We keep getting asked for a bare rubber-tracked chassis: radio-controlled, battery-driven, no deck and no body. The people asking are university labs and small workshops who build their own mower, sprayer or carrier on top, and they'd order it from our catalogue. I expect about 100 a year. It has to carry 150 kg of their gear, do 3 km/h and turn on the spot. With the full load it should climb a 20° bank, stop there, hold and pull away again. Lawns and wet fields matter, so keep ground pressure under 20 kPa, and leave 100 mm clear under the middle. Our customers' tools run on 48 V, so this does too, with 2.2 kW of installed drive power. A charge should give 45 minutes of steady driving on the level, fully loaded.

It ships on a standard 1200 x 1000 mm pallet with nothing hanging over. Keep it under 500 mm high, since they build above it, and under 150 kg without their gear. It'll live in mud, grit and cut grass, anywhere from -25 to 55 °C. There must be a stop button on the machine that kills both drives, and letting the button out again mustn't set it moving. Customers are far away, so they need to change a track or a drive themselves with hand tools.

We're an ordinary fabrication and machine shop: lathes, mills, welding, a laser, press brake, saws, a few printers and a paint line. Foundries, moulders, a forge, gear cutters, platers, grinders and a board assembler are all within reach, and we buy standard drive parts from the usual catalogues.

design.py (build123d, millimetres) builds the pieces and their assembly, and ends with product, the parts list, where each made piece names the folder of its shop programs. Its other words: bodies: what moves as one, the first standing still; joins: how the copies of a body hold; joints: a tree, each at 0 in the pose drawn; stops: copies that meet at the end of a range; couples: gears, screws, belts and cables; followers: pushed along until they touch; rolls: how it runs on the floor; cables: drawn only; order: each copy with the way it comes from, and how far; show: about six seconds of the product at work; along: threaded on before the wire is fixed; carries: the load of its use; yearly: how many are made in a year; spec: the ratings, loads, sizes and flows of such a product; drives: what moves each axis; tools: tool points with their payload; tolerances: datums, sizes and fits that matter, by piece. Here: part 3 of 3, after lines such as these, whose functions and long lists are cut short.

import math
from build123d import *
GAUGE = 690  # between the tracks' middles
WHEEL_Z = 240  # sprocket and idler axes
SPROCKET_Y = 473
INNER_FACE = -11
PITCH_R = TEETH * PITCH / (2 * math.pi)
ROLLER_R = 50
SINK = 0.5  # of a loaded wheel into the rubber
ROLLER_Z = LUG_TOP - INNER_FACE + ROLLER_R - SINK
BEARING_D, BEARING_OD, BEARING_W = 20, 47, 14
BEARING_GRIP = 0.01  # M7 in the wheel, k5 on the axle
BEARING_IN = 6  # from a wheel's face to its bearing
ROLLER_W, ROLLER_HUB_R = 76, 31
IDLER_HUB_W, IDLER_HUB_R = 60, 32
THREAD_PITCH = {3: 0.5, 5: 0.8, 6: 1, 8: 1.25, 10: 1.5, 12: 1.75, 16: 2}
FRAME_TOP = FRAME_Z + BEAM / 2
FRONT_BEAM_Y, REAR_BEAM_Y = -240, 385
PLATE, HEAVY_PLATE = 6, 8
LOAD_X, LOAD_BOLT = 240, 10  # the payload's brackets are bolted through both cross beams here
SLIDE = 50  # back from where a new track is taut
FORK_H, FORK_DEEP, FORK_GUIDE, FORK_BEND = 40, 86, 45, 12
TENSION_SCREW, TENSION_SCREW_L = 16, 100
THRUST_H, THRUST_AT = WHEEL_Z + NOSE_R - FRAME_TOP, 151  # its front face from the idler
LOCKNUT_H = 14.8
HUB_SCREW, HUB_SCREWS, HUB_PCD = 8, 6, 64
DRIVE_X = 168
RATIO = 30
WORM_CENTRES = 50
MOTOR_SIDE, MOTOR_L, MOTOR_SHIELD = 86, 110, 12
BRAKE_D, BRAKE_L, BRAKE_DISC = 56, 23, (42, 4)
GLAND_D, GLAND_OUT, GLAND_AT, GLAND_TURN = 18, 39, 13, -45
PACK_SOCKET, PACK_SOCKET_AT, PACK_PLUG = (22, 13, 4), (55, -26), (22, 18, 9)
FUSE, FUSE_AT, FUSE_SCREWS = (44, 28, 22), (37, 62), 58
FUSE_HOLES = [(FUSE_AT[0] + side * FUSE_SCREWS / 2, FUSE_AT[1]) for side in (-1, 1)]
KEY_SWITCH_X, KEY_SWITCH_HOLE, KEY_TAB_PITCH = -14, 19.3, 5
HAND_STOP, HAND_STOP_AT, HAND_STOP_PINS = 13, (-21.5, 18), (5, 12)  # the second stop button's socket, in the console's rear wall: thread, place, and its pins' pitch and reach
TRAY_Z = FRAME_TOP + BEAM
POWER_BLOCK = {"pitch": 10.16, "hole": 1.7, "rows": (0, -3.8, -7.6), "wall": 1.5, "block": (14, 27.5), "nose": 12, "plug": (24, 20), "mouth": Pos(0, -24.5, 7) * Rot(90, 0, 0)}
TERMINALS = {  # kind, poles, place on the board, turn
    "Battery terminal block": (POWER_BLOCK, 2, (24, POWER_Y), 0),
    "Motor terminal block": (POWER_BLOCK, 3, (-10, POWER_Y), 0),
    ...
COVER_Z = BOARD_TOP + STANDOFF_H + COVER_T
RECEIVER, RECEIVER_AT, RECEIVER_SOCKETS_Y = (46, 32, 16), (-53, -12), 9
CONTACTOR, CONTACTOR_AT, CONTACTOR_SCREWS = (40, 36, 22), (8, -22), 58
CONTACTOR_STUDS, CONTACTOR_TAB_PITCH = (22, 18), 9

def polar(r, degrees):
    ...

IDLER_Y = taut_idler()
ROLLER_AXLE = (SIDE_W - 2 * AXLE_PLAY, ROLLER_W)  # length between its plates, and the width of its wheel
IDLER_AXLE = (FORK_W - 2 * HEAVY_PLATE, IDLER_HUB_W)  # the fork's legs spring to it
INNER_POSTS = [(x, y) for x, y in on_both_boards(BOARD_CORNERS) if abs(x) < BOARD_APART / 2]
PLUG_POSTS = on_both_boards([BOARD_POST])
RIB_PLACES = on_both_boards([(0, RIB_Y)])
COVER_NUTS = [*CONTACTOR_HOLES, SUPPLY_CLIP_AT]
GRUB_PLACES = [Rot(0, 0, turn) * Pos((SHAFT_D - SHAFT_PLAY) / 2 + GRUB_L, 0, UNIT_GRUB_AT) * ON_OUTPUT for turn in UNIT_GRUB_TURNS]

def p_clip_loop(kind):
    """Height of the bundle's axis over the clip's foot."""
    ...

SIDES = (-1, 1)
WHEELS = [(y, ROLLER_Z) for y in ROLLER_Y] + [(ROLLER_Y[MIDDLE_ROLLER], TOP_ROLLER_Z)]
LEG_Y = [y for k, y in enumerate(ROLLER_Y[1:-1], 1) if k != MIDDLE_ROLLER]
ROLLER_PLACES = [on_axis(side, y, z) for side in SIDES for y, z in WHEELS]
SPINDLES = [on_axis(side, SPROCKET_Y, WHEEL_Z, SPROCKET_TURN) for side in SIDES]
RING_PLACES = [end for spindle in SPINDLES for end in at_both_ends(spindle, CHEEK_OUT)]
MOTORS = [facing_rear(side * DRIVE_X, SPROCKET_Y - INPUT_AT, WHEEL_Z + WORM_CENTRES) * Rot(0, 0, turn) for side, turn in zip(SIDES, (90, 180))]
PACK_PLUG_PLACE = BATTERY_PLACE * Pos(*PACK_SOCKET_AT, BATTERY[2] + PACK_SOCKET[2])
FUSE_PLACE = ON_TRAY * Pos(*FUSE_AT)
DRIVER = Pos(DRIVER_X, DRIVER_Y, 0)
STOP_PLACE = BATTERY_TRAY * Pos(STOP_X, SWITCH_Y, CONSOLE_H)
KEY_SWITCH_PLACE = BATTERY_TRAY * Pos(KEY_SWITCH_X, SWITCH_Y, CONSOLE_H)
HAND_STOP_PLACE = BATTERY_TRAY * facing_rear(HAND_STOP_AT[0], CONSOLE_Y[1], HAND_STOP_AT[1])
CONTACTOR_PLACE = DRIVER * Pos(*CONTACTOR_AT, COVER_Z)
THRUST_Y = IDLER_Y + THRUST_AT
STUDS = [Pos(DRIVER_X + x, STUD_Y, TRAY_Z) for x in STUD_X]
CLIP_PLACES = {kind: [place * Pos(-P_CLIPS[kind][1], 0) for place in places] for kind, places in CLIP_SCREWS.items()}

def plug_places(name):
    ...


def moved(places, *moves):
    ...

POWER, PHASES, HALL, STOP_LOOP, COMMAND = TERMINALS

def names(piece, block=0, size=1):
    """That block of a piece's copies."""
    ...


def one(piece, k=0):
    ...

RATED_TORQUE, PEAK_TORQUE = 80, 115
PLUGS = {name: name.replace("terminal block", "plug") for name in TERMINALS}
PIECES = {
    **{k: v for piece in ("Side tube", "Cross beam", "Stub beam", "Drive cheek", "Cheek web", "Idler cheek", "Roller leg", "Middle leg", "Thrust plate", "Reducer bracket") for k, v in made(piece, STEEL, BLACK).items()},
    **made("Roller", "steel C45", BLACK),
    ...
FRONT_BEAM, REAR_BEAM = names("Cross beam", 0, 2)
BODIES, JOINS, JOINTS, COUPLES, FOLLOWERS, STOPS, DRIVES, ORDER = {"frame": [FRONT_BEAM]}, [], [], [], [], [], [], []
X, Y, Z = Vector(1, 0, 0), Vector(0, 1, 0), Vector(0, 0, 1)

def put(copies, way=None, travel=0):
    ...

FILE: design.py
def hinge(name, on, at, axis):
    return {"name": name, "type": "hinge", "on": on, "moves": name, "at": list(at), "axis": list(axis)}


def wheel_set(k, wheel, shaft, out):
    """Presses the k-th wheel together. Gives the steps, what turns and what stands."""
    inner, outer, clips = (names(piece, k, 2) for piece in ("Wheel bearing inner ring", "Wheel bearing outer ring", "Circlip"))
    JOINS.extend([[wheel, copy, "press"] for copy in outer] + [[shaft, copy, "press"] for copy in inner] + [[wheel, copy, "snap"] for copy in clips])
    # The first bearing goes up to the axle's collar by its inner ring, then up to the wheel's shoulder by its outer ring. The second is pressed by both.
    first = {"group": f"axle {k + 1}", "steps": [put(shaft), put([inner[0], outer[0]], -out, 45)]}
    steps = [first, put(wheel), put(f"@axle {k + 1}", -out, 105), put(clips[0], -out, 32), put([inner[1], outer[1]], out, 45), put(clips[1], out, 32)]
    return steps, [wheel, *outer, *clips], [shaft, *inner]


# MIG fillet welds, in a jig; nuts are projection welded and studs shot on. The frame is coated as a whole, before the plugs go in.
for s, side in enumerate(SIDES):
    side_tube, thrust, steps = one("Side tube", s), one("Thrust plate", s), []
    steps += [{"group": f"thrust plate {s + 1}", "steps": [put(thrust), put(one("Thrust weld nut", s), -Y, 20)]}, put(side_tube), put(f"@thrust plate {s + 1}", Z, 20)]
    JOINS += [[thrust, one("Thrust weld nut", s), "weld"], [thrust, side_tube, "weld"]]
    for k, way in ((2 * s, -X), (2 * s + 1, X)):
        cheek, nuts = one("Drive cheek", k), names("Cheek weld nut", k, 4)
        plates = [one("Idler cheek", k), *names("Roller leg", k, len(LEG_Y)), one("Middle leg", k)]
        steps += [{"group": f"drive cheek {k + 1}", "steps": [put(cheek), put(nuts, -way, 15)]}, put(f"@drive cheek {k + 1}", way, 20), put(plates, way, 20)]
        JOINS += [[cheek, copy, "weld"] for copy in nuts] + [[side_tube, copy, "weld"] for copy in (cheek, *plates)] + [[thrust, plates[0], "weld"]]
    inner_cheek, stub, bracket = one("Drive cheek", 1 + s), one("Stub beam", s), one("Reducer bracket", s)
    steps += [put(one("Cheek web", s), Z, 55), put(stub, -side * X, 20), put(bracket, Y, 20)]
    JOINS += [[one("Cheek web", s), copy, "weld"] for copy in (side_tube, *names("Drive cheek", s, 2))]
    JOINS += [[stub, inner_cheek, "weld"], [bracket, stub, "weld"], [FRONT_BEAM, one("Idler cheek", 1 + s), "weld"], [REAR_BEAM, inner_cheek, "weld"], [REAR_BEAM, stub, "weld"], [stub, one("Beam plug", s), "press"]]
    ORDER.append({"group": f"side frame {s + 1}", "steps": steps})
ORDER += [put("@side frame 1"), put(FRONT_BEAM, X, 20), put("@side frame 2", X, 20), put(REAR_BEAM, Z, 60), put(names("Weld stud", 0, len(STUDS)), Z, 20), put("Beam plug-1", X, 20), put("Beam plug-2", -X, 20)]
JOINS += [[REAR_BEAM, copy, "weld"] for copy in names("Weld stud", 0, len(STUDS))]

for s, (side, hand) in enumerate(zip(SIDES, ("left", "right"))):
    out, x, track, sprocket = side * X, side * GAUGE / 2, one("Track", s), f"{hand} sprocket"
    on_track = lambda follower, wheel, radius: {"follows": follower, "drive": sprocket, "between": [wheel, one("Sprocket", s)], "belt": track, "ratio": PITCH_R / radius}

    # Rollers
    for n, (y, z) in enumerate(WHEELS):
        k, name = s * len(WHEELS) + n, f"{hand} roller {n + 1}" if z == ROLLER_Z else f"{hand} top roller"
        steps, BODIES[name], _ = wheel_set(k, one("Roller", k), one("Roller axle", k), out)
        way = -Z if z == ROLLER_Z else Z
        JOINTS.append(hinge(name, "frame", (x, y, z), X))
        COUPLES.append(on_track(name, one("Roller", k), ROLLER_R - INNER_FACE))
        ORDER += [{"group": name, "steps": steps}, put(f"@{name}", way, 90), put(one("Roller nut", 2 * k), -out, 20), put(one("Roller nut", 2 * k + 1), out, 20)]

    # Idler and tensioner
    idler, slide, tensioner, fork, clamps = f"{hand} idler", f"{hand} idler slide", f"{hand} tension screw", one("Idler fork", s), names("Fork clamp bolt", s, 4)
    steps, BODIES[idler], standing = wheel_set(len(ROLLER_PLACES) + s, one("Idler", s), one("Idler axle", s), out)
    fork_nuts = names("Fork weld nut", s, 2)
    BODIES[slide], BODIES[tensioner] = [fork, *standing, *clamps, *fork_nuts], [one("Tension screw", s)]
    JOINS += [[fork, copy, "weld"] for copy in fork_nuts]
    lead, unscrewed = THREAD_PITCH[TENSION_SCREW], math.ceil(THRUST_AT + HEAVY_PLATE + LOCKNUT_H - FORK_DEEP)
    # The slot goes SLIDE_SPARE further forward, for a worn track; the range ends where a new one is taut.
    JOINTS += [
        {"name": slide, "type": "slide", "on": "frame", "moves": slide, "at": [x, IDLER_Y, WHEEL_Z], "axis": list(Y), "range": [-SINK, SLIDE], "holds_by": [clamps[1], one("Idler cheek", 3 * s)]},
        {"name": tensioner, "type": "screw", "on": "frame", "moves": tensioner, "at": [x, THRUST_Y, WHEEL_Z], "axis": list(Y), "pitch": lead, "range": [-360 * SINK / lead, 360 * unscrewed / lead], "comes_out": True},
        hinge(idler, slide, (x, IDLER_Y, WHEEL_Z), X),
    ]
    FOLLOWERS.append({"joint": slide, "between": [fork, one("Tension screw", s)], "pushed": True})
    STOPS += [{"joint": slide, "at": -SINK, "between": [one("Idler", s), track]}, {"joint": slide, "at": SLIDE, "between": [clamps[3], one("Idler cheek", 3 * s)]}]
    COUPLES.append(on_track(idler, one("Idler", s), PITCH_R))
    ORDER += [
        {"group": f"{hand} fork", "steps": [put(fork), put(fork_nuts[0], X, 15), put(fork_nuts[1], -X, 15)]}, put(f"@{hand} fork", -Y, 130),
        {"group": idler, "steps": steps}, put(f"@{idler}", -Y, 110), put(clamps[::2], -out, 35), put(clamps[1::2], out, 35),
        {"group": tensioner, "steps": [put(one("Tension screw", s)), put(one("Tension locknut", s), -Y, 85)]}, {"put": [f"@{tensioner}"], "path": [list(80 * Y), list(120 * Z)]},
    ]

    # Sprocket, shaft and bearing units
    spacers = names("Hub spacer", s, 2)
    shaft, hub, keys, grubs, rings = one("Drive shaft", s), one("Sprocket hub", s), names("Key", s, 2), names("Bearing grub screw", s, 4), names("Bearing unit inner ring", s, 2)
    units = [[one(f"Bearing unit {part}", 2 * s + k) for part in ("housing", "outer ring", "inner ring")] for k in (0, 1)]
    keyway = Plane(SPINDLES[s]).x_dir
    grub_ways = [Plane(place).z_dir for place in moved(RING_PLACES[2 * s : 2 * s + 2], *GRUB_PLACES)]
    BODIES[sprocket] = [one(piece, s) for piece in ("Sprocket", "Sprocket hub", "Hub set screw", "Drive shaft", "Shaft washer", "Shaft bolt", "Worm wheel", "Reducer output hub")] + spacers + keys + grubs + rings + names("Sprocket screw", s, HUB_SCREWS)
    JOINTS.append(hinge(sprocket, "frame", (x, SPROCKET_Y, WHEEL_Z), X))
    JOINS += [[shaft, copy, "press"] for copy in keys]
    ORDER += [
        {"group": sprocket, "steps": [put(hub), put(one("Sprocket", s), out, 50), put(names("Sprocket screw", s, HUB_SCREWS), out, 30)]},
        {"group": f"{hand} shaft", "steps": [
            put(shaft), put(units[0], out, 170), *[put(grubs[k], grub_ways[k], 10) for k in (0, 1)], put(spacers[0], out, 135), put(keys, keyway, 10),
            put(f"@{sprocket}", out, 125), put(spacers[1], out, 50), put(units[1], out, 45),
        ]},
        put(f"@{hand} shaft", Y, 150), {"put": names("Bearing unit bolt", 2 * s, 4), "path": [list(-46 * out), list(130 * Y)]}, put(names("Bearing unit bolt", 2 * s + 1, 4), out, 35),
        *[put(grubs[k], grub_ways[k], 10) for k in (2, 3)], put(one("Hub set screw", s), keyway, 12),
    ]

    # Geared motor
    rotor = f"{hand} motor"
    reducer = [one(piece, s) for piece in ("Reducer case", "Reducer cover", "Reducer end cap", "Reducer breather", "Worm", "Worm wheel", "Reducer output hub", "Worm input bearing", "Worm input seal", "Worm tail bearing")] + names("Reducer output bearing", s, 2) + names("Reducer output seal", s, 2)
    motor = [one(f"Motor {part}", s) for part in ("front shield", "housing", "rear shield", "stator", "winding", "rotor", "Hall sensor board", "brake", "brake disc", "cap", "cap plug")] + names("Motor bearing", s, 2)
    BODIES[rotor] = [one("Motor rotor", s), one("Motor brake disc", s), one("Worm", s)]
    JOINTS.append(hinge(rotor, "frame", (side * DRIVE_X, SPROCKET_Y, WHEEL_Z + WORM_CENTRES), Y))
    COUPLES.append({"follows": rotor, "drive": sprocket, "ratio": RATIO, "between": [one("Worm", s), one("Worm wheel", s)], "unit": True})
    DRIVES.append({"joint": sprocket, "by": [one("Motor stator", s), one("Motor rotor", s)], "rated": RATED_TORQUE, "peak": PEAK_TORQUE, "speed": 600, "brake": True})
    ORDER += [
        {"group": f"{hand} reducer", "steps": [put(reducer), put([one(f"Torque arm{part}", s) for part in ("", " bush", " sleeve")], out, 20), put(names("Torque arm screw", s, 4), out, 20)]},
        put(f"@{hand} reducer", -out, 100), put(one("Torque arm washer", s), Y, 40), put(one("Torque arm bolt", s), -out, 50),
        put(one("Shaft washer", s), -out, 10), put(one("Shaft bolt", s), -out, 30), put(one("Torque arm nut", s), out, 20),
        put(motor, -Y, 40), put(names("Motor screw", s, 4), -Y, 25),
    ]

    # The track is levered over the wheels with the idler drawn back ("wound")
    ORDER.append({"put": [track], "in_place": "wound"})

    blocks = [one(name, s) for name in TERMINALS]
    JOINS += [[one("Driver board", s), copy, "solder"] for copy in blocks]
    JOINS += [[one(name, s), one(plug, s), "snap"] for name, plug in PLUGS.items()]
    ORDER.append({"group": f"{hand} board", "steps": [put(one("Driver board", s)), put(blocks, Z, 10)]})

CLINCH_NUTS, RIB_PADS = names("Clinch nut", 0, len(COVER_NUTS + FUSE_HOLES)), names("Rib pad", 0, len(RIB_PLACES))
COVER_CLINCH_NUTS, TRAY_CLINCH_NUTS = CLINCH_NUTS[: len(COVER_NUTS)], CLINCH_NUTS[len(COVER_NUTS) :]
JOINS += [["Driver cover-1", copy, "press"] for copy in COVER_CLINCH_NUTS] + [["Battery tray-1", copy, "press"] for copy in TRAY_CLINCH_NUTS] + [["Battery socket-1", "Pack plug-1", "snap"]]
JOINS += [["Driver cover-1", "Radio receiver-1", "glue"], *[["Driver base-1", copy, "glue"] for copy in ("Thermal pad-1", *RIB_PADS)]]  # on their adhesive backs
JOINS += [["Battery case-1", f"Battery {part}-1", "glue"] for part in ("lid", "cells", "protection board", "charge socket")] + [["Battery lid-1", "Battery socket-1", "glue"]]
ORDER += [
    {"group": "cover", "steps": [put("Driver cover-1"), put(COVER_CLINCH_NUTS, -Z, 30)]},
    {"group": "electronics", "steps": [
        put("Electronics tray-1"), put("Driver base-1", Z, 20), put(names("Driver base screw", 0, 4), -Z, 15), put(["Thermal pad-1", *RIB_PADS], Z, 10), put("@left board", Z, 15), put("@right board", Z, 15),
        put(names("Standoff", 0, 4), Z, 10), put(names("Board screw", 0, len(INNER_POSTS + PLUG_POSTS)), Z, 10), put("@cover", Z, 35), put(names("Cover screw", 0, 4), Z, 10),
        put("Contactor-1", Z, 10), put(names("Contactor screw", 0, 2), Z, 15), put("Radio receiver-1", Z, 10), put(["Supply clip band-1", "Supply clip liner-1"], Z, 20), put("Supply clip screw-1", Z, 15),
    ]},
    put("@electronics", Z, 170), *[put([one(f"Signal clip {part}", k) for part in ("band", "liner")], Z, 20) for k in (0, 1)], put([*names("Stud nut", 0, 2), "Stud flange nut-1"], Z, 15),
    {"group": "battery tray", "steps": [
        put("Battery tray-1"), put(TRAY_CLINCH_NUTS, -Z, 10), put("Fuse holder-1", Z, 60), put(names("Fuse holder screw", 0, 2), Z, 20),
        put("Hand stop socket-1", Y, 20), put("Hand stop socket nut-1", -Y, 50),
        put(["Emergency stop button body-1", "Emergency stop button head-1"], Z, 20), {"put": ["Emergency stop button nut-1"], "path": [list(-12 * Z), list(-45 * X)]}, put("Emergency stop button contacts-1", -X, 50),
        put("Key switch-1", Z, 45), {"put": ["Key switch nut-1"], "path": [list(-35 * Z), list(-40 * Y)]},
    ]},
    put(names("Battery tray spacer", 0, 4), Z, 10), put("@battery tray", Z, 20), put(names("Battery tray nut", 0, 4)[:2], -X, 25), put(names("Battery tray nut", 0, 4)[2:], X, 25), put(names("Battery tray screw", 0, 4), Z, 60),
    *[put(names(PLUGS[name], 0, 2), -Y if kind is POWER_BLOCK else Z, 15) for name, (kind, *_) in TERMINALS.items()],
    put([f"Battery {part}-1" for part in ("case", "lid", "cells", "protection board", "socket", "charge socket")], Z, 100), put(names("Battery screw", 0, 4), -Z, 12), put("Pack plug-1", Z, 10),
]


def lead(d, colour, *corners):
    """A cable on the frame that follows these corners, each rounded as widely as its two straights allow, up to CABLE_BEND."""
    points = [Vector(corner) for corner in corners]
    runs = [after - before for before, after in zip(points, points[1:])]
    rooms = [run.length / (1 if k in (0, len(runs) - 1) else 2) for k, run in enumerate(runs)]
    ways = [run.normalized() for run in runs]
    through = [(points[0], ways[0])]
    for k, corner in enumerate(points[1:-1]):
        reach = min(*rooms[k : k + 2], CABLE_BEND)
        through += [(corner - reach * ways[k], ways[k]), (corner + reach * ways[k + 1], ways[k + 1])]
    through.append((points[-1], ways[-1]))
    kept = [(at, way) for k, (at, way) in enumerate(through) if k == len(through) - 1 or (at - through[k + 1][0]).length > 0.5]
    return {"d": d, "finish": f"{colour} rubber", "through": [["frame", list(at), list(way)] for at, way in kept]}


def mouth(s, name, pole, back=0):
    """The floor of a wire's mouth in that side's plug, or a point so far outside it."""
    kind, poles, *_ = TERMINALS[name]
    return at(plug_places(name)[s], (pole - (poles - 1) / 2) * kind["pitch"], 0, kind["plug"][1] / 2 + back)


def gland(s, up, out=0):
    """A bundle's place in that motor's gland, or so far in front of it."""
    way, over = Vector(-SIDES[s], 0, -1).normalized(), Vector(-SIDES[s], 0, 1).normalized()
    return (MOTORS[s] * Pos(0, 0, -MOTOR_L - GLAND_AT)).position + (BRAKE_D / 2 + 1 + out) * way + up * over


def beside(offset, *corners):
    """The corners of a wire that keeps its place in a bundle. The offset holds on the first straight."""
    points = [Vector(corner) for corner in corners]
    ways = [(after - before).normalized() for before, after in zip(points, points[1:])]
    wire = [points[0] + offset]
    for point, way, following in zip(points[1:], ways, ways[1:] + ways[-1:]):
        offset -= way * (offset.dot(way + following) / way.dot(way + following))
        wire.append(point + offset)
    return wire


def at(place, x=0, y=0, z=0):
    return (place * Pos(x, y, z)).position


def in_clip(kind, k=0):
    return at(CLIP_PLACES[kind][k], z=p_clip_loop(kind))


# Supply: the 48 V pack, 60 A, from its plug to the fuse holder on 10 mm2. It is charged in place, by its own socket.
# Each board: its own 30 A fuse and pole of the contactor, and the minus bus, on 6 mm2. It draws 21 A at most, and 30 A for 2 s.
# Each board makes 12 V, 0.5 A for its gate drivers, 5 V, 0.2 A for Hall sensors and receiver, and 3.3 V for its processor.
# Each motor, 27 A rated and 50 A for 2 s: its board's three half bridges, on three 4 mm2 wires.
# A board measures its current both ways. If the pack takes no charge and the bus passes 57 V, it shorts the phases and drops the brake.
# Each Hall encoder: five poles of its board's Hall plug, on a five-core cable.
# Radio receiver, 5 V 0.1 A: fed by the left board's 0.5 A fuse, on a three-core lead to its command plug. The lead to the right board has signal and minus only.
# Stop circuit, 48 V 0.35 A: from the 2 A fuse through both stop buttons and key switch to the contactor's coil and both boards' stop plugs.
# The second button ships loose, on a 2 m lead with a plug for the hand stop socket. While that is empty, the circuit is open.
# The key's start contact pulls the contactor in, and its auxiliary contact holds it. After a stop, only the key starts the chassis again.
# Each brake, 48 V 0.15 A: two poles of the Hall plug, between the stop circuit and the board's low-side switch. Key or button cuts both drives and drops both brakes.
# Ferrules, lugs and blade sockets aren't drawn
MAIN_WIRE, BOARD_WIRE, PHASE_WIRE, HALL_CABLE, SERVO_LEAD, THIN_WIRE = 6.6, 5, 3.8, 3.6, 2, 1.6
CABLE_BEND = 22
BUNDLE_X = -76  # the wires from the fuse holder come down here, beside the battery's tray
STUDS_OUT, STUDS_IN = ([at(CONTACTOR_PLACE, side * CONTACTOR_STUDS[0] / 2, way * (CONTACTOR_STUDS[1] / 2 + 5), CONTACTOR[2] + 5) for side in SIDES] for way in SIDES)
COIL_MINUS, HOLD_IN, HOLD_OUT, COIL_PLUS = (at(CONTACTOR_PLACE, (k - 1.5) * CONTACTOR_TAB_PITCH, CONTACTOR[1] / 2 + 6, CONTACTOR[2] / 2) for k in range(4))
KEY_COMMON, KEY_ON, KEY_START = (at(KEY_SWITCH_PLACE, k * KEY_TAB_PITCH, 2.4, -32) for k in (-1, 0, 1))
HAND_STOP_ENDS = [at(HAND_STOP_PLACE, side * HAND_STOP_PINS[0] / 2, 0, -HAND_STOP_PINS[1]) for side in SIDES]
STOP_CLAMPS = [at(STOP_PLACE, side * 13, 0, -35) for side in SIDES]
SERVO_SOCKETS = [at(DRIVER * Pos(*RECEIVER_AT, COVER_Z), side * 4, RECEIVER_SOCKETS_Y, RECEIVER[2] - 4) for side in SIDES]
FUSE_OUT, CONTROL_FUSE = (at(FUSE_PLACE, side * FUSE[0] / 2, 6, 15) for side in (1, -1))
BEHIND_FUSES = at(FUSE_PLACE, y=FUSE[1] / 2 + 3).Y


def into(s, name, pole, back):
    return mouth(s, name, pole, back), mouth(s, name, pole)


def over(point, z):
    return Vector(point.X, point.Y, z)


def clipped(across, up):
    """The corners of a wire that comes down from the fuse holder and passes the supply clip."""
    held = in_clip("Supply")
    return beside(across * Y + up * Z, held + 12 * X, (BUNDLE_X, held.Y, held.Z), (BUNDLE_X, FUSE_OUT.Y, FUSE_OUT.Z), FUSE_OUT)[::-1]


def to_tab(bundle, tab):
    return *bundle[:-1], (tab.X, bundle[-1].Y, bundle[-1].Z), tab


def from_key(tab, bundle):
    return tab, (tab.X, BEHIND_FUSES, tab.Z), (-104, BEHIND_FUSES, tab.Z + 4), (-92, bundle[0].Y, bundle[0].Z), *bundle[1:]


CABLES = [
    lead(THIN_WIRE, "red", CONTROL_FUSE, CONTROL_FUSE - 14 * X, (-172, 548, 337), (-248, 548, 337), STOP_CLAMPS[0] - 13 * X, STOP_CLAMPS[0]),
    lead(THIN_WIRE, "red", STOP_CLAMPS[1], (HAND_STOP_ENDS[0].X, STOP_CLAMPS[1].Y, STOP_CLAMPS[1].Z), HAND_STOP_ENDS[0]),
    lead(THIN_WIRE, "red", HAND_STOP_ENDS[1], KEY_COMMON),
    lead(THIN_WIRE, "red", *to_tab(from_key(KEY_ON - 1.5 * Z, clipped(-0.85, 3.3)), HOLD_IN)),
    lead(THIN_WIRE, "red", *to_tab(from_key(KEY_START + 1.5 * Z, clipped(0.85, 3.3)), COIL_PLUS + 1.5 * X)),
    lead(THIN_WIRE, "black", *to_tab(clipped(0, -3.3), COIL_MINUS)),
    lead(THIN_WIRE, "red", COIL_PLUS - 0.8 * X, COIL_PLUS - 0.8 * X + 10 * Y, HOLD_OUT - 1.6 * X + 10 * Y, HOLD_OUT - 1.6 * X),
    lead(THIN_WIRE, "red", HOLD_OUT + 1.2 * X, over(HOLD_OUT + 1.2 * X + 3 * Y, 293), over(mouth(0, STOP_LOOP, 1), 293), mouth(0, STOP_LOOP, 1)),
    lead(THIN_WIRE, "red", *into(0, STOP_LOOP, 0, 18)[::-1], (0, 512, 287), (50, 512, 287), *into(1, STOP_LOOP, 1, 18)),
]
for s, side in enumerate(SIDES):
    plug, fuse = at(PACK_PLUG_PLACE, side * 5, PACK_PLUG[1] / 2, PACK_PLUG[2] / 2), at(FUSE_PLACE, side * 5 + 12, -8, FUSE[2])
    minus, plus, branch, bundle = mouth(s, POWER, 0, 36), mouth(s, POWER, 1, 40), FUSE_OUT - (11.5 - side * 3) * Y, clipped(side * 2.5, 0)
    across_y = branch.Y - 38
    CABLES += [
        lead(MAIN_WIRE, "red" if side > 0 else "black", plug, over(fuse - 10 * Y, plug.Z), fuse),
        lead(BOARD_WIRE, "red", branch, (BUNDLE_X + 3, branch.Y, branch.Z), (BUNDLE_X + 3, across_y, 299), (STUDS_IN[s].X, across_y, 299), STUDS_IN[s]),
        lead(BOARD_WIRE, "yellow" if side < 0 else "orange", STUDS_OUT[s], *[STUDS_OUT[s] - 22 * Y, (plus.X, 396, 304)] * (side > 0), over(plus, 304), *into(s, POWER, 1, 40)),
        lead(BOARD_WIRE, "black", *bundle[:-1], (minus.X, bundle[-1].Y, bundle[-1].Z), (minus.X, 430, 295), over(minus, 295), *into(s, POWER, 0, 36)),
        lead(SERVO_LEAD, "grey", SERVO_SOCKETS[s], over(SERVO_SOCKETS[s], 307), over(mouth(s, COMMAND, 1), 307), mouth(s, COMMAND, 1, 4.75)),
    ]

    front = mouth(s, PHASES, 1, 44)
    way = (front, (front.X + side * 30, 326, 212), gland(s, -2.8, 52), gland(s, -2.8))
    for pole, colour in enumerate(("green", "yellow", "blue") if side < 0 else ("black", "brown", "grey")):
        across, up = polar(2.2, 210 - 120 * pole)
        CABLES.append(lead(PHASE_WIRE, colour, *beside(across * X - up * Y, *way)[:0:-1], *into(s, PHASES, pole, 44)))

    # The signal leads run beside the driver and come down into its Hall plug.
    held = in_clip("Signal", s)
    way = (held + 40 * Y, held - 40 * Y, gland(s, 3.9, 40), gland(s, 3.9))
    for (across, up), size, colour, pole, turn_y, top in (((0, -0.7), HALL_CABLE, "light grey", 4, 542, 296), ((0.8, 1.7), THIN_WIRE, "black", 1, 538, 301), ((-0.8, 1.7), THIN_WIRE, "red", 0, 535, 298 - side * 6)):
        wire, end = beside(side * across * X + up * Z, *way)[::-1], mouth(s, HALL, pole, 4.75 * (size == HALL_CABLE))
        CABLES.append(lead(size, colour, *wire[:-1], (wire[-1].X, turn_y, wire[-1].Z), (wire[-1].X, turn_y, top), over(end, top), end))
product = {
    "name": "Rubber track robot chassis",
    "yearly": 100,
    "pieces": PIECES,
    "bodies": BODIES,
    "joins": JOINS,
    "joints": JOINTS,
    "couples": COUPLES,
    "followers": FOLLOWERS,
    "stops": STOPS,
    "drives": DRIVES,
    "rolls": {"along": [0, -1, 0], "wheels": [["left sprocket", "Sprocket-1"], ["right sprocket", "Sprocket-2"]]},
    "tools": [{"on": FRONT_BEAM, "at": [0, FRONT_BEAM_Y, FRAME_TOP], "payload_kg": 75}, *[{"on": REAR_BEAM, "at": [side * LOAD_X, REAR_BEAM_Y, TRAY_Z], "payload_kg": 75 / 2} for side in SIDES]],
    "carries": [{"on": [FRONT_BEAM, REAR_BEAM], "newtons": 1500}],
    "tolerances": {
        **{wheel: {"features": [{"at": [(BEARING_OD - BEARING_GRIP) / 2, 0, way * (width / 2 - BEARING_IN - BEARING_W / 2)], "size": [-0.015, 0.01], "ra": 1.6} for way in SIDES]} for wheel, width in (("Roller", ROLLER_W), ("Idler", IDLER_HUB_W))},
        **{piece: {"features": [{"at": [(BEARING_D + BEARING_GRIP) / 2, 0, way * (length / 2 - 10)], "size": [-0.008, 0.001], "ra": 0.8} for way in SIDES]} for piece, (length, _) in (("Roller axle", ROLLER_AXLE), ("Idler axle", IDLER_AXLE))},
    },
    "cables": CABLES,
    "order": ORDER,
    "show": [{"move": {"roll": 600}, "seconds": 1.8}, {"move": {"roll": -600}, "seconds": 2.6}, {"move": {"roll": 0}, "seconds": 1.6}],
    "spec": {"grams": 120000, "volts": 48, "watts": 2200, "use": "vehicle, outdoor", "celsius": [-25, 55], "loads": [{"joint": f"{hand} sprocket", "newton_metres": PEAK_TORQUE} for hand in ("left", "right")]},
}
